Hand-over note: motor for the table drive of a rotary welding positioner

The customer builds welding positioners and maintains them under fixed-price contracts, so he pays for each stop and repair. He needs a complete servo motor unit for his gear unit: a three-phase permanent-magnet motor with holding brake, resolver, pinion and connection box. He takes 2,000 a year, spares included, and aims at a works cost of €600.

**Rating.** 1,047 W: 2 Nm at 5,000 rpm, with 6 Nm peak, in both directions. It must hold 4 Nm without power. Ripple shows in the weld, so cogging must stay under 0.04 Nm. The bearings should last 20,000 hours at rated load.

**Gear unit.** Bore 72 H7, 10 mm deep, in a flat face; four M8 threads on an 83 mm square; gear oil behind. The pinion has 13 teeth, normal module 0.9, pressure angle 20°, helix 15° left-hand and profile shift 0.3. The wheel's teeth lie 25 to 42 mm ahead of the mounting face.

**Drive.** 453 V DC link, 10 A peak, 24 V at 1 A for the brake, a resolver input and a thermistor input. Two cables with M23 push-pull plugs, one for power and one for signals, come from the gear unit's end. The length of the plug bodies is still free.

**Room.** 230 mm behind the mounting face. From the shaft axis: 60 mm up and down, 125 mm on the cable side, 65 mm on the other. One fitter lifts it into place, so 8.5 kg at most.

**Surroundings.** Weld spatter, dust and wash-down: IP67.

**Service.** The resolver must be changeable with the motor on the machine. Nobody should have to set a brake gap. Hot-surface and electric-shock labels come loose, for the fitter to place.

**Design reasoning**

**What the pinion and the room demand**

1. **Load case.** The pitch diameter is 0.9 × 13 / cos 15° = 12.1 mm. At 6 Nm the tooth takes 2 × 6 / 0.0121 = 991 N tangentially, 373 N radially and 265 N axially. Across the shaft that makes 1,060 N, acting 33.5 mm ahead of the mounting face.

2. **A long motor.** A short, wide one that filled the 120 mm height would reach 60 mm from the axis. The heads of the M8 screws start 58.7 − 6.5 = 52 mm from the axis, so it would bury them. I make the frame 96 mm square with recessed corners, and put core, brake, rear bearing and resolver one behind the other.

3. **Connections behind the motor.** Above the frame only 60 − 48 = 12 mm is free, and an M23 receptacle has a 25 mm flange. A box on the frame's side would fit, but needs a sealed hole through the frame, and the resolver would still need a cover. One box behind the rear housing does both jobs. It overhangs the cable side, with the receptacles facing the gear unit.

**Smooth torque from a 453 V link**

4. **Core.** It has 12 slots and 8 poles, 90 mm outside, 50 mm bore and 80 mm stack. The shear stress in the air gap is 2 × 2 / (π × 0.05² × 0.08) = 6.4 kPa at rated torque, modest for a motor without a fan. Half the stack would double it, and the room allows the full length.

5. **Winding.** Each tooth carries 30 turns of 1.0 mm wire, four coils in series a phase. I estimate 0.78 Nm/A r.m.s. At 5,000 rpm that gives 0.78 × 524 / √3 = 236 V between lines, 334 V at the crest, which the link can drive. Copper loss is small: 24 m of wire a phase has 0.53 Ω cold, so 3 × 2.6² × 0.53 = 11 W.

6. **Cogging.** The magnets span 33° and stand in two rows 7.5° apart, half a cogging period. Every rotor sheet has its magnet nibs turned 3.75° from symmetry about its key, and the rear pack is turned over, so one die makes both rows.

7. **Magnets.** At full speed each pulls outward with 0.01155 × 524² × 0.0225 = 71 N. Adhesive and a 0.3 mm glass band hold it, the band alone at 8 × 71 / (2π × 0.3 × 40) = 7.5 MPa of several hundred. The air gap is 0.7 mm.

**A housing for 2,000 a year**

8. **Extruded frame between two castings.** A cast pot 108 mm deep with 2° of draft would leave 3.8 mm more to bore on each side at one end. The extrusion has none, and its fins come free. Bare laminations between end shields would be cheaper, but are hard to seal to IP67.

9. **Gravity die casting for flange, rear housing and box.** Blocks for flange and rear housing alone would weigh 2.3 kg, for about 1 kg of parts. Pressure casting needs dearer dies, and its gas pores open under machined sealing faces. The €600 decides for gravity dies in A356.

10. **Core in frame.** The core is 0.1 mm over the bore, shrunk in wet with epoxy. Near 115 °C, or 80 °C at the top of H7, the aluminium outgrows that grip, and the bond alone carries the torque: 6 / (0.045 × π × 0.09 × 0.08) = 6 kPa at peak. Its hot strength is to be tested.

**An overhung pinion beside a seal**

11. **Pinion separate from the shaft.** Behind the teeth sits a 20 mm collar that throws oil off before the lip seal. In one piece, a 32 mm hob would need about 11 mm of run-out before it; there are 3 mm. So the pinion is 16MnCr5 with a 12 mm shank, pressed 22 mm into a 42CrMo4 shaft. At peak it bends with about 120 MPa at the 10.4 mm neck and 110 MPa at the shaft's mouth. Fatigue at these notches has still to be worked out.

12. **Bearings.** A 6204 in front is fixed, so the pinion keeps its place. A 6202 at the rear floats against a wave spring. Their centres are 150 mm apart. At rated torque the front one carries 353 × 191.5 / 150 = 451 N. With a catalogue rating of about 13 kN, radial load alone gives some 80,000 hours; spring and axial tooth force reduce that.

**Holding and sensing without adjustment**

13. **Brake.** A permanent-magnet brake takes its gap from the shaft's position, which can't be gauged in a closed housing. I buy a spring-applied unit of 4.5 Nm, 14 W at 24 V. Its own spacers set the 0.2 mm gap, and its disc floats on a splined hub.

14. **Resolver.** A size 15 unit sits at the very end, under the lid. Three cleats hold its case and let it turn to the electrical zero.

**Keeping oil and water out, and wires apart**

15. **Seals.** A fluororubber lip seal, 17 × 40 × 7, runs on a hardened track with its lip toward the oil. O-rings close pilot, frame ends, box, lid and receptacles. Bonded seals lie under the three screw heads that stand in oil.

16. **Wiring.** A moulded ring carries the coil jumpers in four channels, and its duct leads phases and thermistors past the brake. Two keyed plugs under the lid separate motor and box. The receptacle mouths lie 14 mm inside a shroud that leaves no room for fingers. The cable plugs therefore need a 45 mm release sleeve, which stands 19 mm outside the rim.

**Making**

- Flange, rear housing, box: gravity die cast, then machined; draft and 1 mm of stock.
- Frame: extruded 6063, sawn; both bores in one holding.
- Laminations: stamped M400-50A, bonded.
- End insulators, connection ring: moulded PA6-GF30; one insulator serves both ends.
- Slot wedges: extruded PBT. Slot liners: cut and folded film.
- Shaft, pinion, collar, balance rings, cleats: turned; shaft and shank ground, pinion hobbed and case-hardened.
- Lid, bearing keeper: laser-cut.
- Labels and rating plate: die-cut film.
- Bought: brake, resolver, bearings, seals, magnets, connectors, thermistors, screws.

**Assembly and service**

1. Stack, insulate, wind and varnish the core; lower it into the frame at 180 °C.
2. Build the rotor. Add keeper, front bearing, flange and lip seal, then press in the pinion.
3. Stand the rotor on the pinion's tip and lower the stator over it. Fit key, brake hub and circlip.
4. Screw the brake into the rear housing over spring and bearing. Press this group on; the force runs through shaft and pinion into the anvil, not through the balls. Tighten four M5 tie screws.
5. Fit resolver, sockets, box and lid.

In service, six lid screws open the way to the resolver. Pulling off the rear housing loads the rear bearing's balls, so that bearing is renewed each time.

**Check against the brief**

- 2 Nm at 5,000 rpm: 2 × 524 = 1,047 W by design; heating to be tested.
- 6 Nm within 10 A: estimated about 8 A r.m.s., 11 A at the crest; to be tested. The buyer must say which his 10 A means; if the crest, the coils need more turns.
- Hold 4 Nm: 4.5 Nm nominal; the supplier must confirm 4 Nm hot and worn.
- Cogging under 0.04 Nm: estimated 0.016 Nm; to be tested.
- Bearings 20,000 h: to be tested, the grease above all.
- Gear unit: met; pilot 72 h7, 9 mm high, teeth from 24 to 43 mm.
- Drive and cables: met but for the peak current, with the long-sleeved plugs; brake 0.6 A of 1 A.
- Room: met; 206.7 of 230 mm behind the face, 52.5 of 60 up and down, 112 of 125 and 58 of 65 to the sides.
- Mass: met, 7.6 kg at most, of 8.5.
- IP67: to be tested.
- Resolver change: open; only 230 − 206.7 = 23 mm is left for tools behind the lid screws. I must ask the buyer if more can be cleared; otherwise the lid needs screws for an angled key.
- No brake setting, loose labels: met.
- €600: not costed; that is due before release. Gravity dies, the extruded frame, one rotor die and one insulator mould serve it.

Weak spots that stay open: the pinion's flanks are not honed after hardening, so noise needs a test. Spigot play lets the rotor stand up to an estimated 0.045 mm off centre in the 0.7 mm gap, which the cogging test must include. A replacement lip seal must stretch over the 20 mm collar; if a trial harms the lip, the collar must come down to 17 mm. The box stands behind the two M8 screws on the cable side, so those need a short angled key.

design.py (build123d, millimetres) builds the pieces and their assembly, and ends with product, the parts list, where each made piece names the folder of its shop programs. Part 1 of 2:

FILE: design.py
"""Servo motor unit of a rotary welding positioner: 1,047 W, 2 Nm at 5,000 rpm, with brake, resolver and pinion.

Every piece is built about its own origin with Z along the shaft, from the pinion toward the lid, X toward the far side and Y up.
Names that end in _AT are stations along the shaft, measured from the flange's mounting face.
"""
import math

from build123d import *
from build123d import topo_explore_connected_faces


# Castings
STOCK = 1  # on machined faces
DRAFT, CORE_DRAFT = 1, 2
CAST_R, BOSS_FOOT_R = 1.5, 1  # inside corners
LEAD = 0.5  # lead-in chamfers
EDGE_R = 1  # the rear housing's front edge and the lid's rim

# Flange
FLANGE_W, FLANGE_T, FLANGE_CORNER_D, FLANGE_EDGE_R = 105, 10.5, 136, 3
RIM_BREAK, EDGE_BREAK, GROOVE_BREAK = 0.5, 0.4, 0.25  # chamfers on the plate's rim, on the pilot's recess and the counterbores, and on the O-ring's groove
AXIS_HEIGHT = FLANGE_W / 2
PILOT_D, PILOT_H = 72, 9
PILOT_POSITION = 0.04  # the pilot is h7 for the gear unit's H7 bore, and runs true to spigot and bearing seat within this zone
RECESS_D, RECESS_DEPTH, SEAL_BOSS_D = 66, 2.5, 47
RECESS_MOUTH = (SEAL_BOSS_D / 2 - EDGE_BREAK, RECESS_D / 2 + EDGE_BREAK)  # radii at which its chamfers meet the pilot's face
MOUNT_PITCH, MOUNT_D = 83, 10  # for M8 screws
PILOT_GROOVE_D, PILOT_GROOVE_W = 80.8, 3  # its outer wall grips the O-ring
GROOVE_MOUTH = ((PILOT_GROOVE_D - PILOT_GROOVE_W) / 2 - GROOVE_BREAK, (PILOT_GROOVE_D + PILOT_GROOVE_W) / 2 + GROOVE_BREAK)
CORD, CORD_GROOVE_W, CORD_GROOVE_DEPTH = 2, 2.5, 1.55  # face O-rings
TIE_X, TIE_Y, TIE_HOLE_D, TIE_SINK_D, TIE_SINK_DEPTH = 27, 42.5, 5.5, 8, 2
TIE_L, TIE_THREAD_L = 160, 22
TIE_HOLES = [(sx * TIE_X, sy * TIE_Y) for sx, sy in ((1, 1), (-1, 1), (-1, -1), (1, -1))]
MOUNT_HOLES = [(sx * MOUNT_PITCH / 2, sy * MOUNT_PITCH / 2) for sx, sy in ((1, 1), (-1, 1), (-1, -1), (1, -1))]
SEAL_D, SEAL_W, SEAL_GRIP = 40, 7, 0.2  # lip seal DIN 3760, 17 x 40 x 7
SEAL_STOP_D, SEAL_STOP_W = 36, 1.5
GARTER_D, GARTER_COIL_D, GARTER_Z = 23.4, 1.8, 1.7  # the seal's spring, on the oil side
FLANGE_WEB, HUB_D, KEEPER_BOSS_D, RIB_W, RIB_TOP, RIBS = 5.5, 56, 10, 4, 13, 6
SPIGOT_L, SPIGOT_PLAY, SPIGOT_WALL = 6, 0.01, 3  # h7 in H7; the two spigots centre the rotor in the stator
SPIGOT_CORD, SPIGOT_GROOVE_W, SPIGOT_GROOVE_DEPTH, SPIGOT_GROOVE_OFF = 1.5, 2, 1.15, 1.5
DOWEL_D, DOWEL_DRILL, DOWEL_L, DOWEL_DEPTH, FRAME_DOWEL = 3, 2.9, 8, 4.5, (20.5, 43.5)
PIN_GRIP, DOWEL_SLIP_D = 0.02, 3.2  # a dowel is tight in one piece and free in the other

# Bearings: bore, outside, width
FRONT_BEARING, FRONT_BEARING_AT = (20, 47, 14), 1  # 6204, sealed; its C3 clearance takes up the swell from the pinion's shank
REAR_BEARING = (15, 35, 11)  # 6202, sealed
JOURNAL_GRIP, SEAT_PLAY = 0.01, 0.01  # k5 on the shaft, H7 in the housings
KEEPER_D, KEEPER_BORE, KEEPER_T, KEEPER_PINCH = 68, 41, 4, 0.2  # the outer ring stands proud of the hub, so the keeper clamps it
KEEPER_SINK, BONDED_SEAL = 2, (7, 4.5, 1)  # the keeper screws' heads lie in the gear oil, each on a bonded seal
KEEPER_CIRCLE, KEEPER_ANGLES = 56, (30, 150, 270)
KEEPER_AT = FRONT_BEARING_AT + FRONT_BEARING[2]
CLIP_T, CLIP_GROOVE_D, CLIP_GROOVE_W, CLIP_LAND = 1.2, 19, 1.3, 1.5  # circlip DIN 471, 20 x 1.2
WAVE_D, WAVE_BORE, WAVE_T, WAVE_ROOM, WAVE_PRESS, WAVES = 34.6, 28, 0.4, 2, 0.15, 3

# Frame
FRAME_AT, REAR_AT = FLANGE_T, 119
FRAME_L = REAR_AT - FRAME_AT
FRAME_W, FRAME_ARM, CORNER_WEB = 96, 31.5, 6
FIN_T, FIN_PITCH, FINS, FIN_ROOT_R, FIN_TIP_R, FIN_FOOT_R = 2, 7, 3, 47.3, 0.8, 1.5
TOP_GROOVE_X, TOP_GROOVE_W = 24, 4
FRAME_RAW_BORE, FRAME_FRONT_BORE, FRAME_TIE_D = 86, 88, 5.8

# Stator: 12 slots
STATOR_D, STATOR_BORE, SHRINK_GRIP, SLOTS = 90, 50, 0.1, 12
SHEET_T, SHEETS, STACK_AT = 0.5, 160, 29.5
STACK_L = SHEET_T * SHEETS
STACK_END = STACK_AT + STACK_L
TOOTH_W, SLOT_FLOOR, SLOT_MOUTH, TIP_ROOT, TIP_LAND = 7.2, 39.2, 3, 27.2, 26
PEG_CIRCLE, PEG_HOLE_D, PEG_D, PEG_L, PEGS, PEG_ANGLE = 83, 2.5, 2.25, 2, 6, 30
CORE_NOTCH_W, CORE_NOTCH_DEPTH = 3, 1.5  # it clocks the sheets in the stack, and the stack in the shrinking jig
# Wire and core are 3 apart at least: over the insulators' plates at the ends, and round the liners' lips at the slot mouths.
INSULATOR_D, INSULATOR_T, INSULATOR_H, GUARD_R, GUARD_T, GUARD_LEAN, FLAG_R, FLAG_W = 87, 3, 8.5, 40.2, 1.2, 0.15, 26, 7.4
LINER_T, LINER_BEND_R, LINER_L = 0.25, 0.6, STACK_L + 2 * INSULATOR_T
WEDGE_BLADE_T, WEDGE_PLAY, WEDGE_PROUD = 1, 0.1, 1  # the head shuts the slot, the blade parts its two phases
COIL_FROM, COIL_TO, COIL_BUILD = 28.4, 37.6, (2.7, 5)  # 30 turns of 1.0 mm wire
PTC_D, PTC_L, PTC_ANGLES = 2.5, 5, (240, 0, 120)  # one bead on each phase, between coil end and guard
PTC_AT = STACK_END + INSULATOR_T + 2

# Connection ring: a channel for each phase and for the star point, and a duct that takes the leads past the brake
CARRIER_AT = STACK_END + INSULATOR_H
CARRIER_T, CARRIER_RIB_H, CARRIER_SKIRT, CARRIER_KEY_W, CARRIER_PLAY = 1, 2, 1.2, 3, 0.1
CHANNEL_R, CHANNEL_PITCH, WIRE_SLOT_W = 29, 2.5, 1.3
CHANNELS = [CHANNEL_R + k * CHANNEL_PITCH for k in range(4)]
DUCT_R, DUCT_WALL, DUCT_DRAFT = (34.3, 39.7), 0.9, 0.55
DUCT_FILLET = 0.5  # in its corners and round its foot; the corners' outside is one wall more
DUCT_ROWS = [(0, 37.2), (3, 37), (32, 12.7), (42, 12.4)]  # height and width

# Rotor: 8 poles
CORE_D, CORE_BORE, POLES, NIB_W, NIB_H = 42, 24, 8, 4.2, 0.8
CORE_KEY_W, CORE_KEY_DEPTH = 4, 1.8
CORE_GRIP, CORE_BORE_BAND = 0.06, 0.03  # the packs are pressed on at 150 C, and are tight at both ends of the punched bore's band
MAGNET_T, MAGNET_ARC, MAGNET_ROWS, BAND_T = 3, 33, 2, 0.3
PACK_L, MAGNET_PLAY = STACK_L / MAGNET_ROWS, 0.5  # a pack is stacked to within half a sheet, and its magnets still go in between ring and nibs
MAGNET_L = PACK_L - MAGNET_PLAY
# The two rows stand half a cogging period apart, and the arc cancels the next harmonic: cogging is about 1% of the rated torque.
# Each sheet's nibs lie half of this step off its key, and the rear pack is turned over.
SKEW = 360 / math.lcm(SLOTS, POLES) / MAGNET_ROWS
RING_D, RING_T, RING_GRIP = 48, 4, 0.07  # balance rings, shrunk on; heat takes 0.03 of the grip
RING_BORE = CORE_BORE + CORE_GRIP - RING_GRIP

# Pinion and collar
TIP_AT, TEETH_L, NECK_L, COLLAR_L = -43, 19, 3, 5
MODULE, TEETH, HELIX, SHIFT, PRESSURE_ANGLE, BACKLASH = 0.9, 13, -15, 0.3, 20, 0.05  # the flanks are hobbed and hardened but not honed
PITCH_D = MODULE * TEETH / math.cos(math.radians(HELIX))
PINION_D = PITCH_D + 2 * MODULE * (1 + SHIFT)
ROOT_D = PITCH_D - 2 * MODULE * (1.25 - SHIFT)
NECK_D, CENTRE_D = 10.4, 4
SHANK_D, SHANK_DRILL, SHANK_BORE_L, SHANK_GRIP, SHANK_LEAD = 12, 11.7, 22, 0.03, 0.8  # case-hardened; peak torque bends it with 110 MPa at the shaft's mouth
AIR_POCKET_D, AIR_POCKET_L = 6, 12  # in the floor of the shaft's bore; it takes the air and oil that the shank drives ahead of it
FLARE_L, FLARE_R = 2.5, 4  # under the collar the neck widens to the shank, clear of the hob
COLLAR_D, COLLAR_R, COLLAR_BORE_EDGE = 20, 1.5, 0.3
COLLAR_AT = TIP_AT + TEETH_L + NECK_L
PINION_L = TEETH_L + NECK_L + COLLAR_L + SHANK_BORE_L  # the shank stops on the floor of its bore

# Rear housing
BOX_AT = 171
REAR_L = BOX_AT - REAR_AT
REAR_W, REAR_ARM, REAR_CORNER_R, REAR_WEB_R, LEDGE_L, LEDGE_DROP = 98.4, 32.4, 1.5, 3, 9, 1
NOTCH_X, NOTCH_Y, NOTCH_L, NOTCH_R = 22.5, 38, 8, 3
BULKHEAD_Z, BULKHEAD_T, BRAKE_PILOT_DEPTH = 33, 5, 1.5
REAR_HUB_D, REAR_POCKET_D, REAR_CLEAR_D, REAR_GROOVE_D = 45, 78.6, 28, 84.4
WINDOW_R, WINDOW_W, WINDOW_ARC, SPOT_D, SPOT_DEPTH = 36.8, 6, 18, 8, 0.5  # the window takes the duct within 2 degrees either way
BRAKE_LEADS, LEAD_SLEEVE = (27, 160), (4.45, 3.5, 8)  # radius and angle of the hole for the brake's leads, and the sleeve in it
BOX_SCREW_CIRCLE, BOX_SCREW_ANGLES, BOX_DOWEL_ANGLES, BOSS_D = 70, (45, 135, 225, 315), (112.5, 337.5), 10

# Brake, a bought spring-applied unit. Its own spacers set the air gap, and the disc floats on the hub's spline,
# so tolerances, end play and heat along the shaft don't reach the gap. Only hub and disc turn, inside the cover.
BRAKE_D, BRAKE_BORE, BRAKE_L, BRAKE_CIRCLE, BRAKE_ANGLES, BRAKE_THREAD_L = 68, 32, 19.5, 56, (0, 90, 180, 270), 6.5
BRAKE_COIL, ARMATURE_T, BRAKE_LIFT, BRAKE_DISC_D, BRAKE_DISC_T = (21, 29, 12), 3.8, 0.2, 52, 3
BRAKE_COVER_T, BRAKE_COVER_WALL, SPACER_CIRCLE, SPACER_D = 2.5, 1.2, 58, 4
SPLINE_D, SPLINE_ROOT_D, SPLINE_TEETH, SPLINE_TOOTH_W, SPLINE_PLAY = 31, 28.6, 16, 2.6, 0.05
BRAKE_HUB_L, BRAKE_HUB_PLAY = 18, 0.04  # it finds the disc before the rear bearing meets its journal
KEY_W, KEY_L, KEY_DEPTH, HUB_KEY_DEPTH = 6, 14, 3.5, 2.8  # parallel key DIN 6885
BRAKE_AT = REAR_AT + BULKHEAD_Z - BRAKE_L
ARMATURE_AT = BRAKE_AT - BRAKE_LIFT - ARMATURE_T
BRAKE_DISC_AT = ARMATURE_AT - BRAKE_DISC_T
BRAKE_COVER_AT = BRAKE_DISC_AT - BRAKE_COVER_T
BRAKE_HUB_AT = BRAKE_COVER_AT
KEY_AT = BRAKE_HUB_AT + BRAKE_HUB_L / 2
REAR_BEARING_AT = REAR_AT + BULKHEAD_Z + 0.5
WAVE_AT = REAR_BEARING_AT + REAR_BEARING[2]

# Resolver, size 15
RESOLVER_D, RESOLVER_L, RESOLVER_ROTOR_D, RESOLVER_BORE = 37, 16, 20, 9.52
RESOLVER_SEAT, RESOLVER_RIM, RESOLVER_GROOVE = 2, 3, (33.5, 2)
RESOLVER_AT = BOX_AT - RESOLVER_SEAT
CLEAT_CIRCLE, CLEAT_ANGLES, CLEAT_BOSS_D = 45, (15, 135, 255), 8
CLEAT_D, CLEAT_T, CLEAT_HUB_D, CLEAT_CROWN, CLEAT_HOLE_D = 11, 1.6, 7, 2, 3.2
CLEAT_PINCH = 0.2  # a cleat meets the resolver's rim first, then tips onto its foot
CLEAT_FOOT = RESOLVER_RIM - RESOLVER_SEAT - CLEAT_PINCH
CLEAT_H = CLEAT_FOOT + CLEAT_T + CLEAT_CROWN

# Shaft
SHAFT_AT, NOSE_D = COLLAR_AT + COLLAR_L, 17
SEAL_TRACK_AT = (-PILOT_H - 1, SEAL_W - PILOT_H - 1)  # induction-hardened to 56 HRC and plunge-ground
SHOULDER_D, RESOLVER_SHOULDER_D, TAIL_THREAD, TAIL_PITCH, TAIL_RELIEF_D, TAIL_RELIEF_W, SHAFT_END = 27, 13.5, 8, 1, 6.6, 2, 197.5
TAIL_WASHER, TAIL_NUT = (16, 8.4, 1.6), (13, 6.8, 2.4)  # the nut: across flats, hexagon, collar with the insert
JOURNAL_AT = FRONT_BEARING_AT - CLIP_GROOVE_W - CLIP_LAND
CORE_SEAT_AT = STACK_AT - RING_T
CLIP_GROOVES_AT = (FRONT_BEARING_AT - CLIP_GROOVE_W, BRAKE_HUB_AT + BRAKE_HUB_L)
TAIL_RELIEF_AT = RESOLVER_AT + RESOLVER_L - 0.5

# Connection box and lid
LID_AT, LID_T, BOX_EDGE_R, BOX_GAP = 200, 3, 1, 0.5
BOX_L = LID_AT - BOX_AT
LOBE_R = 6.5
TOP_SCREW, SIDE_SCREW, TIP_SCREW = (25, AXIS_HEIGHT - LOBE_R), (-58, 44), (-105.5, 0)
FAR_SCREW = (51.5, 0)
# Upper halves of the outlines at the lid, as circles (x, y, radius) that the outline wraps; a negative radius is a hollow.
BOX_CIRCLES = [(*FAR_SCREW, LOBE_R), (58.5, 13.5, -8), (42.5, 26, 8), (40, 46, -8), (*TOP_SCREW, LOBE_R), (-27.5, AXIS_HEIGHT - 8, 8), (-43.5, 51, -8),
               (*SIDE_SCREW, LOBE_R), (-74.5, 58, -15), (-73, 10, 32.5), (-120.5, 17.5, -15), (*TIP_SCREW, LOBE_R)]
ROOM_CIRCLES = [(38, 23, 6), (*TOP_SCREW, -7.5), (9, 40, 6), (-26, 40, 6), (-43.5, 50, -13.5), (-71.5, 10, 26.5)]
LID_SCREWS = [FAR_SCREW, TOP_SCREW, SIDE_SCREW, TIP_SCREW, (SIDE_SCREW[0], -SIDE_SCREW[1]), (TOP_SCREW[0], -TOP_SCREW[1])]
LID_HOLE_D = 5.5
LID_GROOVE_OFF, BOX_FLOOR, BOX_SEAT_D, BOX_OPENING_D = 2.6, 4.5, 92, 78
SHROUD_X, SHROUD_L, SHROUD_WALL, SHROUD_ROOT_R = -78.5, 28, 2.5, 2
SHROUD_CIRCLES = [(SHROUD_X + 11.5, 0, 12), (SHROUD_X, 15, 19), (SHROUD_X - 11.5, 0, 12)]
PORTS = [(SHROUD_X, 15), (SHROUD_X, -15)]  # power above, resolver below
PORT_D, PORT_PAD_Z, PORT_FLANGE_W, PORT_FLANGE_T, PORT_FLANGE_R, PORT_PITCH = 23.2, 10, 25, 3, 3, 19.8  # M23 receptacles
PORT_BACK_D, PORT_BACK_L, PORT_POCKET_PLAY, PORT_LEAD = 17, 6, 0.4, 0.4
PORT_RING_BORE, PORT_RING_Z = 20.5, 4  # an O-ring on each barrel seals in its bore, ahead of the flange and its screws
PORT_SUNK = 14  # the mouths below the shroud's rim
PORT_AT, PORT_L = BOX_AT + PORT_PAD_Z, PORT_PAD_Z + SHROUD_L - PORT_SUNK
PORT_SCREWS = [(x + sx * PORT_PITCH / 2, y + sy * PORT_PITCH / 2) for x, y in PORTS for sx, sy in ((1, 1), (-1, 1), (-1, -1), (1, -1))]
EARTH, LUG_T, LUG_L, EARTH_WASHER = (-52, -24), 0.8, 16, (9, 4.3, 0.5)

# Sockets under the lid: distance from the axis, angle, length along the rim, pitch of the screws
POWER_SOCKET, SIGNAL_SOCKET = (31.5, 180, 18, 26), (32.5, 270, 13, 21)
SOCKET_W, SOCKET_H, SOCKET_EAR_D, SOCKET_EAR_T, PLUG_SUNK, PLUG_H = 9, 12, 6, 2, 6, 11

# Wiring
LEAD_R, PTC_LEAD_R, TAP_ANGLE, TAP_RISE, HARNESS_BEND = 37, 39.2, 6, 60, 8
PHASE_D, THIN_D, PAIR_D, WIRE_D, POLE_PITCH = 2, 1.2, 1.8, 1, 1.85
JUMPER_AT = CARRIER_AT + CARRIER_T + WIRE_D / 2
LEAD_COILS = (5, 6, 7)  # each phase starts here and runs over every third tooth to the star point
JUMPERS = [(r, first + 3 * k, first + 3 * k + 3) for r, first in zip(CHANNELS, LEAD_COILS) for k in range(3)] + [(CHANNELS[3], first + 9, first + 10) for first in LEAD_COILS[:2]]

# Blind threads: size -> pitch, depth of thread, depth of the drilled hole
TAPPED = {2.5: (0.45, 6, 7.4), 3: (0.5, 7.5, 9.5), 4: (0.7, 9.5, 12), 5: (0.8, 11, 14)}
EARTH_TAPPED = (0.7, 6.3, 7.5)
M4_CLEAR_D = 4.5

# Labels: width, height, place on the floor, turn
FILM_T, LABEL_R = 0.2, 0.5
BACKING, HOT_LABEL, SHOCK_LABEL = (42, 70, (-31, -91), 4), (35, 60, (-29, -91.5), 4), (22.5, 18, (14.5, -92.5), 4)
RATING_PLATE = (60, 18)


def polar(radius, angle):
    return radius * math.cos(math.radians(angle)), radius * math.sin(math.radians(angle))


def lean(height, angle=DRAFT):
    return height * math.tan(math.radians(angle))


def outline(corners, plane=Plane.XY):
    """A sketch through corners (u, v), or (u, v, radius) where they are rounded."""
    with BuildSketch(plane) as sketch:
        Polygon(*[c[:2] for c in corners], align=None)
        for u, v, radius in (c for c in corners if len(c) == 3):
            fillet(sketch.vertices().sort_by_distance((u, v, 0))[0], radius)
    return sketch.sketch


def half_section(corners):
    """The sketch of a round piece, from corners (radius, z)."""
    return outline(corners, Plane.XZ)


def wrap(upper, grow=0.0):
    """Lines and arcs round a chain of circles and its mirror image: for each circle, where the outline meets it, where it leaves, and the radius."""
    chain = [(Vector(x, y), r + grow) for x, y, r in [*upper, *[(x, -y, r) for x, y, r in reversed(upper) if y]]]
    normals = []
    for (a, ra), (b, rb) in zip(chain, chain[1:] + chain[:1]):
        normals.append((b - a).normalized().rotate(Axis.Z, -math.degrees(math.acos((ra - rb) / (b - a).length))))
    return [(centre + normals[k - 1] * r, centre + normals[k] * r, r) for k, (centre, r) in enumerate(chain)]


def wrapped(upper, z=0.0, grow=0.0):
    """The sketch inside wrap(), at height z."""
    arcs = wrap(upper, grow)
    with BuildSketch(Plane.XY.offset(z)) as sketch:
        with BuildLine():
            for k, (start, end, radius) in enumerate(arcs):
                Line(arcs[k - 1][1], start)
                RadiusArc(start, end, -radius)
        make_face()
    return sketch.sketch


def cross(width, top_arm, side_arm, edge_r, web_r, z=0.0, fins=()):
    """The square with recessed corners that frame and rear housing share."""
    h = width / 2
    quarter = [*fins, (h, side_arm, edge_r), (top_arm + CORNER_WEB, side_arm, web_r), (top_arm, side_arm + CORNER_WEB, web_r), (top_arm, h, edge_r)]
    upper = quarter + [(-x, y, r) for x, y, r in reversed(quarter)]
    return outline(upper + [(-x, -y, r) for x, y, r in upper], Plane.XY.offset(z))


def drill_point(d):
    return d / 2 / math.tan(math.radians(70))


def blind_hole(d, depth, drill_d, drill_depth):
    """What a tapped or reamed blind hole takes away below z = 0, with its drill's point."""
    point = drill_point(drill_d)
    with BuildPart() as hole:
        revolve(half_section([(0, 0), (d / 2, 0), (d / 2, -depth), (drill_d / 2, -depth), (drill_d / 2, -drill_depth), (0, -drill_depth - point)]), Axis.Z)
    return hole.part


def drilled_hole(d, depth):
    """What a plain blind hole takes away below z = 0, with its drill's point."""
    with BuildPart() as hole:
        revolve(half_section([(0, 0), (d / 2, 0), (d / 2, -depth), (0, -depth - drill_point(d))]), Axis.Z)
    return hole.part


def tapped_hole(d, sizes=None):
    pitch, depth, drilled = sizes or TAPPED[d]
    return blind_hole(d, depth, d - pitch, drilled)


def dowel_hole(unreamed=0.05):
    return blind_hole(DOWEL_D - PIN_GRIP, DOWEL_DEPTH, DOWEL_DRILL, DOWEL_DEPTH + unreamed)


def slip_hole():
    return blind_hole(DOWEL_SLIP_D, DOWEL_DEPTH, DOWEL_SLIP_D - 0.1, DOWEL_DEPTH + 0.05)


def inside_corners(part, above):
    """The sharp hollow edges of a cast or moulded piece above that height."""
    found = []
    for edge in part.edges():
        middle, faces = edge @ 0.5, topo_explore_connected_faces(edge, part)
        if middle.Z > above and len(faces) == 2:
            a, b = (Face(face).normal_at(middle) for face in faces)
            if a.dot(b) < 0.9 and part.is_inside(middle + (a - b).normalized() * 0.05):
                found.append(edge)
    return found


def socket_screws(socket):
    radius, angle, _, pitch = socket
    return [tuple(Vector(radius, side * pitch / 2).rotate(Axis.Z, angle))[:2] for side in (1, -1)]


KEEPER_SCREWS = [polar(KEEPER_CIRCLE / 2, a) for a in KEEPER_ANGLES]
BRAKE_SCREWS = [polar(BRAKE_CIRCLE / 2, a) for a in BRAKE_ANGLES]
CLEAT_SCREWS = [polar(CLEAT_CIRCLE / 2, a) for a in CLEAT_ANGLES]
BOX_SCREWS = [polar(BOX_SCREW_CIRCLE / 2, a) for a in BOX_SCREW_ANGLES]
BOX_DOWELS = [polar(BOX_SCREW_CIRCLE / 2, a) for a in BOX_DOWEL_ANGLES]
SOCKET_SCREWS = socket_screws(POWER_SOCKET) + socket_screws(SIGNAL_SOCKET)
DOWN = (180, 0, 0)


# ---------------------------------------------------------------- housings

def flange_casting():
    front, back, spigot_end = -PILOT_H - STOCK, FLANGE_T + STOCK, FLANGE_T + SPIGOT_L + STOCK
    floor, hub_end, spigot_r = RECESS_DEPTH - PILOT_H, KEEPER_AT + STOCK, FRAME_FRONT_BORE / 2
    with BuildPart() as casting:
        with BuildSketch(Plane.XY.offset(-STOCK)) as plate:
            Rectangle(FLANGE_W, FLANGE_W)
            Circle(FLANGE_CORNER_D / 2, mode=Mode.INTERSECT)
            fillet(plate.vertices(), FLANGE_EDGE_R)
        extrude(amount=back + STOCK, taper=DRAFT)
        with Locations((0, 0, FLANGE_T / 2)):
            Cylinder(spigot_r - 1, 2 * FLANGE_T, mode=Mode.SUBTRACT)
        # pilot with its recess, bearing hub, web and spigot
        revolve(half_section([
            (SEAL_STOP_D / 2 - STOCK + 0.5, front), (SEAL_BOSS_D / 2 - 0.2, front), (SEAL_BOSS_D / 2 + 0.3, floor, 0.5), (RECESS_D / 2 - 0.3, floor, 0.5), (RECESS_D / 2 + 0.2, front),
            (PILOT_D / 2 + STOCK, front), (PILOT_D / 2 + STOCK + 0.4, -STOCK, CAST_R), (spigot_r + STOCK + 0.3, -STOCK), (spigot_r + STOCK + 0.3, back), (spigot_r + STOCK, spigot_end),
            (spigot_r - SPIGOT_WALL, spigot_end), (spigot_r - SPIGOT_WALL - 0.6, FLANGE_WEB, 2), (HUB_D / 2 + 0.6, FLANGE_WEB, 2), (HUB_D / 2, hub_end),
            (FRONT_BEARING[1] / 2 - STOCK, hub_end), (FRONT_BEARING[1] / 2 - STOCK - 0.5, FRONT_BEARING_AT + STOCK, CAST_R), (SEAL_STOP_D / 2 - STOCK, FRONT_BEARING_AT + STOCK)]), Axis.Z)
        with BuildSketch(Plane.XY.offset(FLANGE_WEB - 1)):
            with PolarLocations((HUB_D + FRAME_FRONT_BORE - SPIGOT_WALL) / 4 - 0.5, RIBS):
                Rectangle((FRAME_FRONT_BORE - HUB_D) / 2 + 1, RIB_W + 0.6)
        extrude(amount=RIB_TOP - FLANGE_WEB + 1, taper=CORE_DRAFT)
        with BuildSketch(Plane.XY.offset(FLANGE_WEB - 1)):
            with Locations(*KEEPER_SCREWS):
                Circle(KEEPER_BOSS_D / 2)
        extrude(amount=hub_end - FLANGE_WEB + 1, taper=CORE_DRAFT)
        fillet(inside_corners(casting.part, FLANGE_WEB - 1), CAST_R)
    return casting.part


def plate_rims(flange):
    """The outlines of the flange's mounting face and of its back."""
    return [face.outer_wire() for face in flange.faces().filter_by(Plane.XY).sort_by(SortBy.AREA)[-2:].sort_by(Axis.Z)]


def make_flange():
    far, spigot_r, spigot_end = FLANGE_CORNER_D, (FRAME_FRONT_BORE - SPIGOT_PLAY) / 2, FLANGE_T + SPIGOT_L
    groove, groove_r = FLANGE_T + SPIGOT_GROOVE_OFF, FRAME_FRONT_BORE / 2 - SPIGOT_GROOVE_DEPTH
    seat_r, stop, hub = (FRONT_BEARING[1] + SEAT_PLAY) / 2, SEAL_W - PILOT_H, KEEPER_AT - KEEPER_PINCH
    with BuildPart() as flange:
        add(flange_casting())
        # turned faces, pilot, spigot and bores
        revolve(half_section([
            (SEAL_D / 2 + LEAD, -PILOT_H), (PILOT_D / 2 - LEAD, -PILOT_H), (PILOT_D / 2, LEAD - PILOT_H), (PILOT_D / 2, 0), (far, 0), (far, FLANGE_T), (spigot_r, FLANGE_T),
            (spigot_r, groove), (groove_r, groove), (groove_r, groove + SPIGOT_GROOVE_W), (spigot_r, groove + SPIGOT_GROOVE_W), (spigot_r, spigot_end - LEAD), (spigot_r - LEAD, spigot_end),
            (KEEPER_D / 2 + 2, spigot_end), (KEEPER_D / 2 + 2, hub), (seat_r + LEAD, hub), (seat_r, hub - LEAD), (seat_r, FRONT_BEARING_AT), (KEEPER_BORE / 2, FRONT_BEARING_AT),
            (KEEPER_BORE / 2, stop + SEAL_STOP_W), (SEAL_STOP_D / 2, stop + SEAL_STOP_W), (SEAL_STOP_D / 2, stop), (SEAL_D / 2, stop), (SEAL_D / 2, LEAD - PILOT_H)]), Axis.Z, mode=Mode.INTERSECT)
        chamfer([edge for rim in plate_rims(flange.part) for edge in rim.edges()], RIM_BREAK)
        with BuildSketch():
            Circle((PILOT_GROOVE_D + PILOT_GROOVE_W) / 2)
            Circle((PILOT_GROOVE_D - PILOT_GROOVE_W) / 2, mode=Mode.SUBTRACT)
        extrude(amount=CORD_GROOVE_DEPTH, mode=Mode.SUBTRACT)
        # broken edges of the recess and the groove
        for (inner, outer), z in ((RECESS_MOUTH, -PILOT_H), (GROOVE_MOUTH, 0)):
            revolve(half_section([(inner, z), (outer, z), (outer - STOCK, z + STOCK), (inner + STOCK, z + STOCK)]), Axis.Z, mode=Mode.SUBTRACT)
        with Locations(*[Location(p, DOWN) for p in MOUNT_HOLES], *[(*p, FLANGE_T) for p in MOUNT_HOLES]):
            CounterSinkHole(MOUNT_D / 2, MOUNT_D / 2 + LEAD, counter_sink_angle=90)
        with Locations(*[Location(p, DOWN) for p in TIE_HOLES]):
            CounterBoreHole(5 / 2, TIE_SINK_D / 2, TIE_SINK_DEPTH)
            CounterSinkHole(TIE_SINK_D / 2, TIE_SINK_D / 2 + EDGE_BREAK, TIE_SINK_DEPTH, counter_sink_angle=90)
        with Locations(*[Location((*p, -PILOT_H), DOWN) for p in KEEPER_SCREWS]):
            CounterBoreHole(M4_CLEAR_D / 2, SPOT_D / 2, RECESS_DEPTH + KEEPER_SINK)
        with Locations((*FRAME_DOWEL, FLANGE_T)):
            add(slip_hole(), mode=Mode.SUBTRACT)
    return flange.part


def frame_profile():
    h, gap, fins = FRAME_W / 2, FIN_PITCH - FIN_T, []
    for k in reversed(range(FINS)):
        y = FRAME_ARM - FIN_T - gap / 2 - k * FIN_PITCH
        root = math.sqrt((FIN_ROOT_R + gap / 2) ** 2 - y * y) - gap / 2
        fins += [(h, y - gap / 2, FIN_TIP_R), (root, y - gap / 2, FIN_FOOT_R), (root, y + gap / 2, FIN_FOOT_R), (h, y + gap / 2, FIN_TIP_R)]
    with BuildSketch() as profile:
        add(cross(FRAME_W, FRAME_ARM, FRAME_ARM, FIN_TIP_R, 2, fins=fins))
        with GridLocations(2 * TOP_GROOVE_X, FRAME_W, 2, 2):
            Circle(TOP_GROOVE_W / 2, mode=Mode.SUBTRACT)
        fillet([v for v in profile.vertices() if abs(abs(v.Y) - h) < 1e-4 and abs(v.X) < TOP_GROOVE_X + TOP_GROOVE_W], FIN_TIP_R)
        Circle(FRAME_RAW_BORE / 2, mode=Mode.SUBTRACT)
        with Locations(*TIE_HOLES):
            Circle(FRAME_TIE_D / 2, mode=Mode.SUBTRACT)
    return profile.sketch


def make_frame():
    front_r, stator_r, shoulder = FRAME_FRONT_BORE / 2, STATOR_D / 2, STACK_AT - FRAME_AT
    with BuildPart() as frame:
        extrude(frame_profile(), FRAME_L)
        revolve(half_section([(0, 0), (front_r + LEAD, 0), (front_r, LEAD), (front_r, shoulder), (stator_r, shoulder), (stator_r, FRAME_L - LEAD), (stator_r + LEAD, FRAME_L), (0, FRAME_L)]),
                Axis.Z, mode=Mode.SUBTRACT)
        with Locations(Location((*FRAME_DOWEL, 0), DOWN), (*FRAME_DOWEL, FRAME_L)):
            add(dowel_hole(), mode=Mode.SUBTRACT)
    return frame.part


def rear_housing_casting():
    front, back = -SPIGOT_L - STOCK, REAR_L + STOCK
    brake_floor, pocket_floor, spigot_r = BULKHEAD_Z - BRAKE_PILOT_DEPTH, BULKHEAD_Z + BULKHEAD_T + SPOT_DEPTH, STATOR_D / 2
    room_r, pocket_lean, seat_end = spigot_r - SPIGOT_WALL, lean(back - pocket_floor, CORE_DRAFT), WAVE_AT + WAVE_ROOM - REAR_AT - STOCK
    with BuildPart() as casting:
        loft([cross(REAR_W - 2 * lean(z), REAR_ARM - lean(z), REAR_ARM - lean(z) - drop, REAR_CORNER_R - lean(z) / 2, REAR_WEB_R + lean(z), z)
              for z, drop in ((-STOCK, 0), (REAR_L - LEDGE_L, 0), (back, LEDGE_DROP))], ruled=True)
        revolve(half_section([(0, front), (spigot_r + STOCK, front), (spigot_r + STOCK + 0.3, -STOCK), (0, -STOCK)]), Axis.Z)
        fillet(casting.faces().filter_by(Plane.XY).sort_by(Axis.Z)[1].inner_wires()[0].edges(), CAST_R)
        # brake room and cored bearing seat
        revolve(half_section([(0, front), (room_r, front), (room_r - lean(brake_floor - front, CORE_DRAFT), brake_floor, 2), (REAR_BEARING[1] / 2 - STOCK, brake_floor),
                              (REAR_BEARING[1] / 2 - STOCK - 0.5, seat_end, CAST_R), (REAR_CLEAR_D / 2 - STOCK - 0.3, seat_end), (REAR_CLEAR_D / 2 - STOCK, back), (0, back)]), Axis.Z, mode=Mode.SUBTRACT)
        # pocket behind the bulkhead, and the bosses in it
        revolve(half_section([(REAR_HUB_D / 2, back), (REAR_HUB_D / 2 + pocket_lean, pocket_floor, 1.2), (REAR_POCKET_D / 2 - pocket_lean, pocket_floor, 2), (REAR_POCKET_D / 2, back)]),
                Axis.Z, mode=Mode.SUBTRACT)
        for places, d, reach in ((BOX_SCREWS + BOX_DOWELS, BOSS_D, 3), (SOCKET_SCREWS, SOCKET_EAR_D + 1, 6), (CLEAT_SCREWS, CLEAT_BOSS_D, 0)):
            with BuildSketch(Plane.XY.offset(pocket_floor - 1)):
                for place in places:
                    if reach:
                        out = Vector(place).normalized() * reach / 2
                        SlotCenterPoint(Vector(place) + out, Vector(place), d + 2 * pocket_lean)
                    else:
                        with Locations(place):
                            Circle(d / 2 + pocket_lean)
            extrude(amount=back - pocket_floor + 1, taper=CORE_DRAFT)
        fillet([e for e in inside_corners(casting.part, BULKHEAD_Z) if e.distance_to((0, 0, pocket_floor)) > REAR_HUB_D / 2], BOSS_FOOT_R)
    return casting.part


def lead_window():
    with BuildSketch() as window:
        with BuildLine():
            middle = CenterArc((0, 0), WINDOW_R, POWER_SOCKET[1] - WINDOW_ARC / 2, WINDOW_ARC)
        SlotArc(middle, WINDOW_W)
    return window.sketch


def make_rear_housing():
    far, spigot_r, groove_r = REAR_W, (STATOR_D - SPIGOT_PLAY) / 2, STATOR_D / 2 - SPIGOT_GROOVE_DEPTH
    groove, seat_r, seat_end = -SPIGOT_GROOVE_OFF, (REAR_BEARING[1] + SEAT_PLAY) / 2, WAVE_AT + WAVE_ROOM - REAR_AT
    resolver_r, resolver_z, brake_r, brake_floor = RESOLVER_D / 2, RESOLVER_AT - REAR_AT, BRAKE_D / 2, BULKHEAD_Z - BRAKE_PILOT_DEPTH
    with BuildPart() as housing:
        add(rear_housing_casting())
        # turned faces, spigot, and the seats of brake, bearing and resolver
        revolve(half_section([
            (brake_r + LEAD, -SPIGOT_L), (spigot_r - LEAD, -SPIGOT_L), (spigot_r, LEAD - SPIGOT_L), (spigot_r, groove - SPIGOT_GROOVE_W), (groove_r, groove - SPIGOT_GROOVE_W), (groove_r, groove),
            (spigot_r, groove), (spigot_r, 0), (far, 0), (far, REAR_L), (resolver_r + LEAD, REAR_L), (resolver_r, REAR_L - LEAD), (resolver_r, resolver_z), (REAR_CLEAR_D / 2, resolver_z),
            (REAR_CLEAR_D / 2, seat_end), (seat_r, seat_end), (seat_r, BULKHEAD_Z + LEAD), (seat_r + LEAD, BULKHEAD_Z),
            (brake_r, BULKHEAD_Z), (brake_r, brake_floor + LEAD), (brake_r + LEAD, brake_floor)]), Axis.Z, mode=Mode.INTERSECT)
        fillet(housing.faces().filter_by(Plane.XY).filter_by_position(Axis.Z, -0.1, 0.1)[0].outer_wire().edges(), EDGE_R)
        with BuildSketch(Plane.XY.offset(REAR_L)):
            with GridLocations(2 * NOTCH_X + 20, 2 * NOTCH_Y + 20, 2, 2):
                RectangleRounded(20, 20, NOTCH_R)  # round inside corners
        extrude(amount=-NOTCH_L, mode=Mode.SUBTRACT)
        with BuildSketch(Plane.XY.offset(REAR_L)):
            Circle((REAR_GROOVE_D + CORD_GROOVE_W) / 2)
            Circle((REAR_GROOVE_D - CORD_GROOVE_W) / 2, mode=Mode.SUBTRACT)
        extrude(amount=-CORD_GROOVE_DEPTH, mode=Mode.SUBTRACT)
        with BuildSketch(Plane.XY.offset(REAR_L)):
            add(lead_window())
        extrude(amount=brake_floor - 2 - REAR_L, mode=Mode.SUBTRACT)
        with Locations((*polar(*BRAKE_LEADS), REAR_L)):
            Hole(M4_CLEAR_D / 2, REAR_L - BULKHEAD_Z + 1)
        with Locations(*TIE_HOLES):
            Hole(TIE_HOLE_D / 2)
        with Locations(*[(*p, REAR_L) for p in BRAKE_SCREWS]):
            CounterBoreHole(M4_CLEAR_D / 2, SPOT_D / 2, REAR_L - BULKHEAD_Z - BULKHEAD_T, REAR_L - BULKHEAD_Z + 1)
        for places, hole in ((BOX_SCREWS, tapped_hole(4)), (CLEAT_SCREWS + SOCKET_SCREWS, tapped_hole(3)), (BOX_DOWELS, dowel_hole(1))):
            with Locations(*[(*p, REAR_L) for p in places]):
                add(hole, mode=Mode.SUBTRACT)
        with Locations(Location((*FRAME_DOWEL, 0), DOWN)):
            add(slip_hole(), mode=Mode.SUBTRACT)
    return housing.part


def box_opening():
    """The opening over the resolver, with an ear for each screw and dowel."""
    with BuildSketch(Plane.XY.offset(-STOCK)) as opening:
        Circle(BOX_OPENING_D / 2)
        for place in BOX_SCREWS + BOX_DOWELS:
            SlotCenterPoint(Vector(place) * 1.1, Vector(place), BOSS_D, mode=Mode.SUBTRACT)
        fillet([v for v in opening.vertices() if abs(math.hypot(v.X, v.Y) - BOX_OPENING_D / 2) < 1e-4 and abs(v.Y) > 1], 1)
    return opening.sketch


def box_casting():
    top, rim, pad = BOX_L + STOCK, -SHROUD_L, PORT_PAD_Z + STOCK
    with BuildPart() as casting:
        loft([wrapped(BOX_CIRCLES, z, -lean(BOX_L - z)) for z in (BOX_GAP, top)], ruled=True)
        fillet(casting.edges().group_by(Axis.Z)[0], BOX_EDGE_R)
        # connector shroud
        loft([wrapped(SHROUD_CIRCLES, z, lean(z - rim)) for z in (rim, BOX_GAP)], ruled=True)
        fillet(casting.faces().filter_by(Plane.XY).sort_by(Axis.Z)[1].inner_wires()[0].edges(), SHROUD_ROOT_R)
        loft([wrapped(SHROUD_CIRCLES, z, -SHROUD_WALL - lean(z - rim, CORE_DRAFT)) for z in (rim, BOX_GAP)], ruled=True, mode=Mode.SUBTRACT)
        fillet(casting.edges().group_by(Axis.Z)[0], 0.9)
        fillet(inside_corners(casting.part, 0), CAST_R)
        with Locations((0, 0, -STOCK)):
            Cone(BOX_SEAT_D / 2, BOX_SEAT_D / 2 + 0.3, STOCK + BOX_GAP, align=(Align.CENTER, Align.CENTER, Align.MIN))
        # the room, with a pad for the receptacles and a boss for the earth screw
        loft([wrapped(ROOM_CIRCLES, z, -lean(BOX_L - z, CORE_DRAFT)) for z in (BOX_FLOOR, top)], ruled=True, mode=Mode.SUBTRACT)
        fillet(casting.faces().filter_by(Plane.XY).filter_by_position(Axis.Z, BOX_FLOOR - 0.1, BOX_FLOOR + 0.1)[0].edges(), 2)
        with BuildSketch(Plane.XY.offset(BOX_FLOOR)):
            add(wrapped(ROOM_CIRCLES, 0, 1))
            with Locations((SHROUD_X + PORT_FLANGE_W / 2 + 2.5, 0)):
                Rectangle(FLANGE_W, FLANGE_W, align=(Align.MAX, Align.CENTER), mode=Mode.INTERSECT)
            with Locations(EARTH):
                Circle(BOSS_D / 2 + 0.5)
        extrude(amount=pad - BOX_FLOOR, taper=CORE_DRAFT)
        fillet(inside_corners(casting.part, BOX_FLOOR - 1), CAST_R)
        extrude(box_opening(), BOX_FLOOR + STOCK, taper=CORE_DRAFT, mode=Mode.SUBTRACT)
        with Locations(*[(*p, BOX_GAP) for p in PORTS]):
            Cone(PORT_D / 2 - STOCK - 0.4, PORT_D / 2 - STOCK, pad - BOX_GAP, align=(Align.CENTER, Align.CENTER, Align.MIN), mode=Mode.SUBTRACT)
    return casting.part


def make_connection_box():
    with BuildPart() as box:
        add(box_casting())
        split(bisect_by=Plane.XY.offset(BOX_L), keep=Keep.BOTTOM)
        with BuildSketch():
            Circle(BOX_SEAT_D / 2 + 1)
        extrude(amount=-STOCK, mode=Mode.SUBTRACT)
        with BuildSketch(Plane.XY.offset(BOX_L)):
            add(wrapped(ROOM_CIRCLES, 0, LID_GROOVE_OFF + CORD_GROOVE_W / 2))
            add(wrapped(ROOM_CIRCLES, 0, LID_GROOVE_OFF - CORD_GROOVE_W / 2), mode=Mode.SUBTRACT)
        extrude(amount=-CORD_GROOVE_DEPTH, mode=Mode.SUBTRACT)
        with BuildSketch(Plane.XY.offset(PORT_PAD_Z)):
            with Locations(*PORTS):
                RectangleRounded(PORT_FLANGE_W + PORT_POCKET_PLAY, PORT_FLANGE_W + PORT_POCKET_PLAY, PORT_FLANGE_R)
            with Locations(EARTH):
                Circle(BOSS_D / 2 + 2)
        extrude(amount=STOCK + CAST_R, mode=Mode.SUBTRACT)
        with Locations(*[(*p, PORT_PAD_Z) for p in PORTS]):
            Hole(PORT_D / 2, PORT_PAD_Z)
            Cone(PORT_D / 2, PORT_D / 2 + PORT_LEAD, PORT_LEAD, align=(Align.CENTER, Align.CENTER, Align.MAX), mode=Mode.SUBTRACT)
        with Locations(*[(*p, BOX_FLOOR) for p in BOX_SCREWS]):
            CounterBoreHole(M4_CLEAR_D / 2, SPOT_D / 2, SPOT_DEPTH, BOX_FLOOR + 1)
        with Locations(*BOX_DOWELS):
            Hole(DOWEL_SLIP_D / 2)
        for places, z, hole in ((LID_SCREWS, BOX_L, tapped_hole(5)), (PORT_SCREWS, PORT_PAD_Z, tapped_hole(2.5)), ([EARTH], PORT_PAD_Z, tapped_hole(4, EARTH_TAPPED))):
            with Locations(*[(*p, z) for p in places]):
                add(hole, mode=Mode.SUBTRACT)
    return box.part


def make_lid():
    with BuildPart() as lid:
        extrude(wrapped(BOX_CIRCLES), LID_T)
        fillet(lid.edges().group_by(Axis.Z)[-1], EDGE_R)
        with Locations(*LID_SCREWS):
            Hole(LID_HOLE_D / 2)
    return lid.part


def make_bearing_keeper():
    with BuildPart() as keeper:
        with BuildSketch():
            Circle(KEEPER_D / 2)
            Circle(KEEPER_BORE / 2, mode=Mode.SUBTRACT)
        extrude(amount=KEEPER_T)
        with Locations(*KEEPER_SCREWS):
            Hole(4 / 2)
    return keeper.part


# ---------------------------------------------------------------- stator

def slot_corners():
    """One slot, centred on +X: from the bore up one tooth, across the floor and back."""
    half = 180 / SLOTS
    flank_end = (SLOT_FLOOR - TOOTH_W / 2 * math.sin(math.radians(half))) / math.cos(math.radians(half))
    root, end = (Vector(along, -TOOTH_W / 2).rotate(Axis.Z, half) for along in (TIP_ROOT, flank_end))
    side = [(STATOR_BORE / 2 - 1, SLOT_MOUTH / 2), (TIP_LAND, SLOT_MOUTH / 2, 0.3), (root.X, root.Y, 0.3), (end.X, end.Y, LINER_BEND_R + LINER_T)]
    return [(c[0], -c[1], *c[2:]) for c in side] + side[::-1]


def notch_corners():
    """The index notch in the core's back."""
    floor, out, side = STATOR_D / 2 - CORE_NOTCH_DEPTH, STATOR_D / 2 + 0.4, CORE_NOTCH_W / 2
    return [(floor, -side, 0.3), (out, -side), (out, side), (floor, side, 0.3)]


def stator_sketch(outside_d):
    with BuildSketch() as sketch:
        Circle(outside_d / 2)
        Circle(STATOR_BORE / 2, mode=Mode.SUBTRACT)
        slot = outline(slot_corners())
        with PolarLocations(0, SLOTS, 180 / SLOTS):
            add(slot, mode=Mode.SUBTRACT)
    return sketch.sketch


def make_stator_lamination():
    with BuildPart() as lamination:
        extrude(stator_sketch(STATOR_D + SHRINK_GRIP), SHEET_T)
        with PolarLocations(PEG_CIRCLE / 2, PEGS, PEG_ANGLE):
            Hole(PEG_HOLE_D / 2)
        extrude(outline(notch_corners()), SHEET_T, mode=Mode.SUBTRACT)
    return lamination.part


def make_end_insulator():
    with BuildPart() as insulator:
        extrude(stator_sketch(INSULATOR_D), INSULATOR_T)
        # the guard outside the coil ends and a flag inside each
        revolve(half_section([(GUARD_R, INSULATOR_T), (GUARD_R + GUARD_T, INSULATOR_T), (GUARD_R + GUARD_T - GUARD_LEAN, INSULATOR_H), (GUARD_R + GUARD_LEAN, INSULATOR_H)]), Axis.Z)
        with BuildSketch(Plane.XY.offset(INSULATOR_T)):
            with PolarLocations(FLAG_R, SLOTS):
                RectangleRounded(GUARD_T, FLAG_W, GUARD_T / 3)
        extrude(amount=INSULATOR_H - INSULATOR_T, taper=DRAFT)
        fillet(inside_corners(insulator.part, INSULATOR_T - 0.1), GUARD_T / 4)
        # the notch that clocks the connection ring
        with Locations((GUARD_R, 0, INSULATOR_H)):
            Box(4 * GUARD_T, CARRIER_KEY_W + 2 * CARRIER_PLAY, CARRIER_SKIRT + 2 * CARRIER_PLAY, align=(Align.CENTER, Align.CENTER, Align.MAX), mode=Mode.SUBTRACT)
        with PolarLocations(PEG_CIRCLE / 2, PEGS, PEG_ANGLE):
            Cone(PEG_D / 2 - 0.1, PEG_D / 2, PEG_L, align=(Align.CENTER, Align.CENTER, Align.MAX))
    return insulator.part


def liner_path():
    """The outside of a slot liner: from the slot's mouth under one tooth tip, up that tooth, across the floor and back."""
    mouth, root, end = (Vector(c[:2]) for c in slot_corners()[1:4])
    side = [mouth + (root - mouth).normalized() * 0.2, root, end]
    return [(p.X, p.Y) for p in side] + [(p.X, -p.Y) for p in reversed(side)]


def make_slot_liner():
    with BuildPart() as liner:
        with BuildSketch():
            with BuildLine():
                FilletPolyline(*liner_path(), radius=LINER_BEND_R + LINER_T)
                offset(amount=LINER_T, side=Side.LEFT)
            make_face()
        extrude(amount=LINER_L)
    return liner.part


def wedge_profile():
    """A head that lies on the liner's lips and under both coils, and a blade between them."""
    lip, root = (Vector(u, -v) for u, v in liner_path()[:2])
    along, half, back = (root - lip).normalized(), 180 / SLOTS, COIL_FROM - WEDGE_PLAY
    inward = along.rotate(Axis.Z, -90) * LINER_T
    toe, heel = lip + inward, root + inward - along * LINER_BEND_R
    wing = Vector(back, -TOOTH_W / 2 - LINER_T - WEDGE_PLAY).rotate(Axis.Z, half)
    neck = (back - WEDGE_BLADE_T / 2 * math.sin(math.radians(half))) / math.cos(math.radians(half))
    side = [(toe.X, toe.Y, 0.3), (heel.X, heel.Y), (wing.X, wing.Y, 0.3), (neck, WEDGE_BLADE_T / 2, 0.3), (SLOT_FLOOR - LINER_T - WEDGE_PLAY, WEDGE_BLADE_T / 2, 0.3)]
    return outline([(c[0], -c[1], *c[2:]) for c in side] + side[::-1])


def make_slot_wedge():
    with BuildPart() as wedge:
        extrude(wedge_profile(), LINER_L + 2 * WEDGE_PROUD, dir=(0, 0, 1))
    return wedge.part


def make_coil():
    width, length = TOOTH_W + 2 * LINER_T, LINER_L
    with BuildPart() as coil:
        for along, build in zip((COIL_FROM, COIL_TO), COIL_BUILD):
            with BuildSketch(Plane.YZ.offset(along)):
                RectangleRounded(width + 2 * build, length + 2 * build, build + LINER_T)
        loft(ruled=True)
        with BuildSketch(Plane.YZ):
            RectangleRounded(width, length, LINER_T)
        extrude(amount=COIL_TO, mode=Mode.SUBTRACT)
    return coil.part

def coil_end(radius):
    """The station of the coils' rear ends at that radius."""
    return STACK_END + INSULATOR_T + COIL_BUILD[0] + (COIL_BUILD[1] - COIL_BUILD[0]) * (radius - COIL_FROM) / (COIL_TO - COIL_FROM)


def jumper_angles(radius, first, last):
    """Where a jumper leaves one coil, reaches its channel, leaves that, and meets the next coil."""
    start, end = first * 360 / SLOTS + TAP_ANGLE, last * 360 / SLOTS - TAP_ANGLE
    ramp = math.degrees((JUMPER_AT - coil_end(radius)) / math.tan(math.radians(TAP_RISE / 2)) / radius)
    return start, start + ramp, end - ramp, end


def duct(wall=0.0):
    """The lead duct, a curved funnel on the -X side; with a wall, the room in it."""
    length = DUCT_ROWS[-1][0]
    inner, outer, taper, side = DUCT_R[0] + wall, DUCT_R[1] - wall, lean(length, DUCT_DRAFT), 1.2 * wall
    with BuildPart() as funnel:
        revolve(half_section([(inner, 0), (outer, 0), (outer - taper, length), (inner + taper, length)]), Axis.Z)
        flank = [(width / 2 - side, z) for z, width in DUCT_ROWS]
        extrude(outline(flank + [(-y, z) for y, z in reversed(flank)], Plane.YZ), STATOR_D, dir=(-1, 0, 0), mode=Mode.INTERSECT)
        fillet([edge for edge in funnel.edges() if abs((edge @ 1 - edge @ 0).Z) > CARRIER_T], DUCT_FILLET + DUCT_WALL - wall)
    return funnel.part


def make_connection_ring():
    ribs, top = [CHANNEL_R + (k - 0.5) * CHANNEL_PITCH for k in range(len(CHANNELS) + 1)], CARRIER_T + CARRIER_RIB_H
    rim, skirt, half, taper = GUARD_R + GUARD_T - GUARD_LEAN, GUARD_R + GUARD_LEAN - CARRIER_PLAY, CARRIER_T / 2, lean(CARRIER_RIB_H)
    with BuildPart() as ring:
        # floor, the skirt that centres it in the guard, and the key
        revolve(half_section([(ribs[0] - half, 0), (skirt - CARRIER_T, 0), (skirt - CARRIER_T + taper, -CARRIER_SKIRT), (skirt - taper, -CARRIER_SKIRT), (skirt, 0),
                              (rim, 0), (rim, CARRIER_T), (ribs[0] - half, CARRIER_T)]), Axis.Z)
        with Locations((skirt, 0)):
            Box(CARRIER_T + half, CARRIER_KEY_W, CARRIER_SKIRT, align=(Align.CENTER, Align.CENTER, Align.MAX))
        add(duct())
        fillet(inside_corners(ring.part, half), DUCT_FILLET)
        for r in ribs:
            revolve(half_section([(r - half, CARRIER_T), (r + half, CARRIER_T), (r + half - taper, top), (r - half + taper, top)]), Axis.Z)
        # a slot for each wire that comes up from a coil
        with BuildSketch():
            for r, first, last in JUMPERS:
                start, up, down, end = jumper_angles(r, first, last)
                for angle, size in ((start, up - start), (down, end - down)):
                    SlotArc(Edge.make_three_point_arc(*[polar(r, angle + size * k / 2) for k in range(3)]), WIRE_SLOT_W)
        extrude(amount=CARRIER_T, mode=Mode.SUBTRACT)
        add(duct(DUCT_WALL), mode=Mode.SUBTRACT)
    return ring.part


def make_thermistor():
    with BuildPart() as bead:
        Cylinder(PTC_D / 2, PTC_L, rotation=(90, 0, 0))
        fillet(bead.edges().filter_by(GeomType.CIRCLE), 0.8)
    return bead.part


# ---------------------------------------------------------------- rotor

def shaft_steps():
    """Diameter and end station of each step, from the nose to the tail."""
    return [(NOSE_D, JOURNAL_AT), (FRONT_BEARING[0] + JOURNAL_GRIP, KEEPER_AT), (SHOULDER_D, CORE_SEAT_AT), (CORE_BORE + CORE_GRIP, BRAKE_HUB_AT),
            (FRONT_BEARING[0] + JOURNAL_GRIP, REAR_BEARING_AT), (REAR_BEARING[0] + JOURNAL_GRIP, WAVE_AT), (RESOLVER_SHOULDER_D, RESOLVER_AT),
            (RESOLVER_BORE - 0.02, TAIL_RELIEF_AT), (TAIL_THREAD, SHAFT_END)]


def shaft_corners():
    """The shaft's half section as (radius, z); each step has a lead-in on the side that parts come from."""
    corners, start, steps = [], 0, shaft_steps()
    for d, end in steps:
        r, end = d / 2, end - SHAFT_AT
        corners += [(r - LEAD, start), (r, start + LEAD)] if start < CORE_SEAT_AT - SHAFT_AT else [(r, start)]
        corners += [(r, end - LEAD), (r - LEAD, end)] if end >= CORE_SEAT_AT - SHAFT_AT else [(r, end)]
        start = end
    return corners


def make_shaft():
    length = SHAFT_END - SHAFT_AT
    with BuildPart() as shaft:
        revolve(half_section([(SHANK_D / 2 + LEAD, 0), *shaft_corners(), (CENTRE_D / 2, length), (0, length - CENTRE_D / 2), (0, SHANK_D / 2 + LEAD)]), Axis.Z)
        with Locations(Location((0, 0, 0), DOWN)):
            CounterBoreHole(SHANK_DRILL / 2, SHANK_D / 2, SHANK_BORE_L - LEAD, SHANK_BORE_L)
        with Locations(Location((0, 0, SHANK_BORE_L), DOWN)):
            add(drilled_hole(AIR_POCKET_D, AIR_POCKET_L), mode=Mode.SUBTRACT)
        for at, d, width in [*[(at, CLIP_GROOVE_D, CLIP_GROOVE_W) for at in CLIP_GROOVES_AT], (TAIL_RELIEF_AT, TAIL_RELIEF_D, TAIL_RELIEF_W)]:
            with BuildSketch(Plane.XY.offset(at - SHAFT_AT)):
                Circle(SHOULDER_D / 2)
                Circle(d / 2, mode=Mode.SUBTRACT)
            extrude(amount=width, mode=Mode.SUBTRACT)
        # keyways for the core, open to the rear, and for the brake hub
        with BuildSketch(Plane.XZ.offset(CORE_KEY_DEPTH - CORE_BORE / 2)):
            with Locations((0, (CORE_SEAT_AT + 1 + BRAKE_HUB_AT + CORE_KEY_W) / 2 - SHAFT_AT)):
                SlotOverall(BRAKE_HUB_AT + CORE_KEY_W - CORE_SEAT_AT - 1, CORE_KEY_W, rotation=90)
        extrude(amount=-CORE_KEY_W, mode=Mode.SUBTRACT)
        with BuildSketch(Plane.XZ.offset(KEY_DEPTH - FRONT_BEARING[0] / 2)):
            with Locations((0, KEY_AT - SHAFT_AT)):
                SlotOverall(KEY_L, KEY_W, rotation=90)
        extrude(amount=-KEY_W, mode=Mode.SUBTRACT)
    return shaft.part


def pinion_corners():
    """The turned blank of the pinion as (radius, z), from the tip to the end of the shank."""
    tip, neck, shank, flare = PINION_D / 2, NECK_D / 2, (SHANK_D + SHANK_GRIP) / 2, TEETH_L + NECK_L
    return [(tip - LEAD, 0), (tip, LEAD), (tip, TEETH_L - LEAD), (tip - LEAD, TEETH_L), (neck, TEETH_L), (neck, flare, FLARE_R), (shank, flare + FLARE_L),
            (shank, PINION_L - SHANK_LEAD), (shank - SHANK_LEAD, PINION_L)]


def tooth_gap():
    """One gap between involute teeth, square to the axis, beside the tooth on +X."""
    pressure = math.atan(math.tan(math.radians(PRESSURE_ANGLE)) / math.cos(math.radians(HELIX)))
    base = PITCH_D / 2 * math.cos(pressure)
    half_tooth = (math.pi / 2 + 2 * SHIFT * math.tan(math.radians(PRESSURE_ANGLE))) / TEETH - BACKLASH / PITCH_D + math.tan(pressure) - pressure
    radii = [base + (PINION_D / 2 + 0.1 - base) * k / 5 for k in range(6)]
    flank = [(r, math.degrees(half_tooth - math.tan(math.acos(base / r)) + math.acos(base / r))) for r in radii]
    pitch, foot = 360 / TEETH, flank[0][1]
    with BuildSketch() as gap:
        with BuildLine():
            near = Spline(*[polar(r, a) for r, a in flank])
            far = Spline(*[polar(r, pitch - a) for r, a in flank])
            ThreePointArc(polar(base, foot), polar(ROOT_D / 2, pitch / 2), polar(base, pitch - foot))
            ThreePointArc(near @ 1, polar(PINION_D / 2 + 0.5, pitch / 2), far @ 1)
        make_face()
    return gap.face()


def make_pinion():
    run = TEETH_L + 2
    twist = math.degrees(math.tan(math.radians(HELIX)) / (PITCH_D / 2))  # degrees a millimetre
    gap = Solid.extrude_linear_with_rotation(tooth_gap().moved(Location((0, 0, -1), -twist)), (0, 0, 0), (0, 0, run), twist * run)
    with BuildPart() as pinion:
        revolve(half_section([(0, CENTRE_D / 2), (CENTRE_D / 2, 0), *pinion_corners(), (0, PINION_L)]), Axis.Z)
        with PolarLocations(0, TEETH):
            add(gap, mode=Mode.SUBTRACT)
    return pinion.part


def ring_corners(outside, bore, length, edge):
    r, b = outside / 2, bore / 2
    return [(b + edge, 0), (r - edge, 0), (r, edge), (r, length - edge), (r - edge, length), (b + edge, length), (b, length - edge), (b, edge)]


def make_collar():
    r, b, edge = COLLAR_D / 2, SHANK_D / 2, COLLAR_BORE_EDGE
    with BuildPart() as collar:
        revolve(half_section([(b + edge, 0), (r, 0, COLLAR_R), (r, COLLAR_L - LEAD), (r - LEAD, COLLAR_L), (b + edge, COLLAR_L), (b, COLLAR_L - edge), (b, edge)]), Axis.Z)
    return collar.part


def make_rotor_lamination():
    with BuildPart() as lamination:
        with BuildSketch():
            Circle(CORE_D / 2)
            with PolarLocations(CORE_D / 2, POLES, 180 / POLES + SKEW / 2):
                RectangleRounded(2 * NIB_H, NIB_W, 0.3)
            Circle(CORE_BORE / 2, mode=Mode.SUBTRACT)
            with Locations((0, CORE_BORE / 2)):
                RectangleRounded(CORE_KEY_W - 0.1, 2 * CORE_KEY_DEPTH - 0.4, 0.3)
        extrude(amount=SHEET_T)
    return lamination.part


def make_balance_ring():
    with BuildPart() as ring:
        revolve(half_section(ring_corners(RING_D, RING_BORE, RING_T, LEAD)), Axis.Z)
    return ring.part


def make_magnet():
    with BuildPart() as magnet:
        with BuildSketch(Plane.XZ.rotated((0, 0, -MAGNET_ARC / 2))):
            with Locations((CORE_D / 2, 0)):
                Rectangle(MAGNET_T, MAGNET_L, align=Align.MIN)
        revolve(axis=Axis.Z, revolution_arc=MAGNET_ARC)
    return magnet.part


def sleeve(outside, bore, length):
    with BuildPart() as tube:
        with BuildSketch():
            Circle(outside / 2)
            Circle(bore / 2, mode=Mode.SUBTRACT)
        extrude(amount=length)
    return tube.part


def make_magnet_band():
    return sleeve(CORE_D + 2 * MAGNET_T + 2 * BAND_T, CORE_D + 2 * MAGNET_T, STACK_L)
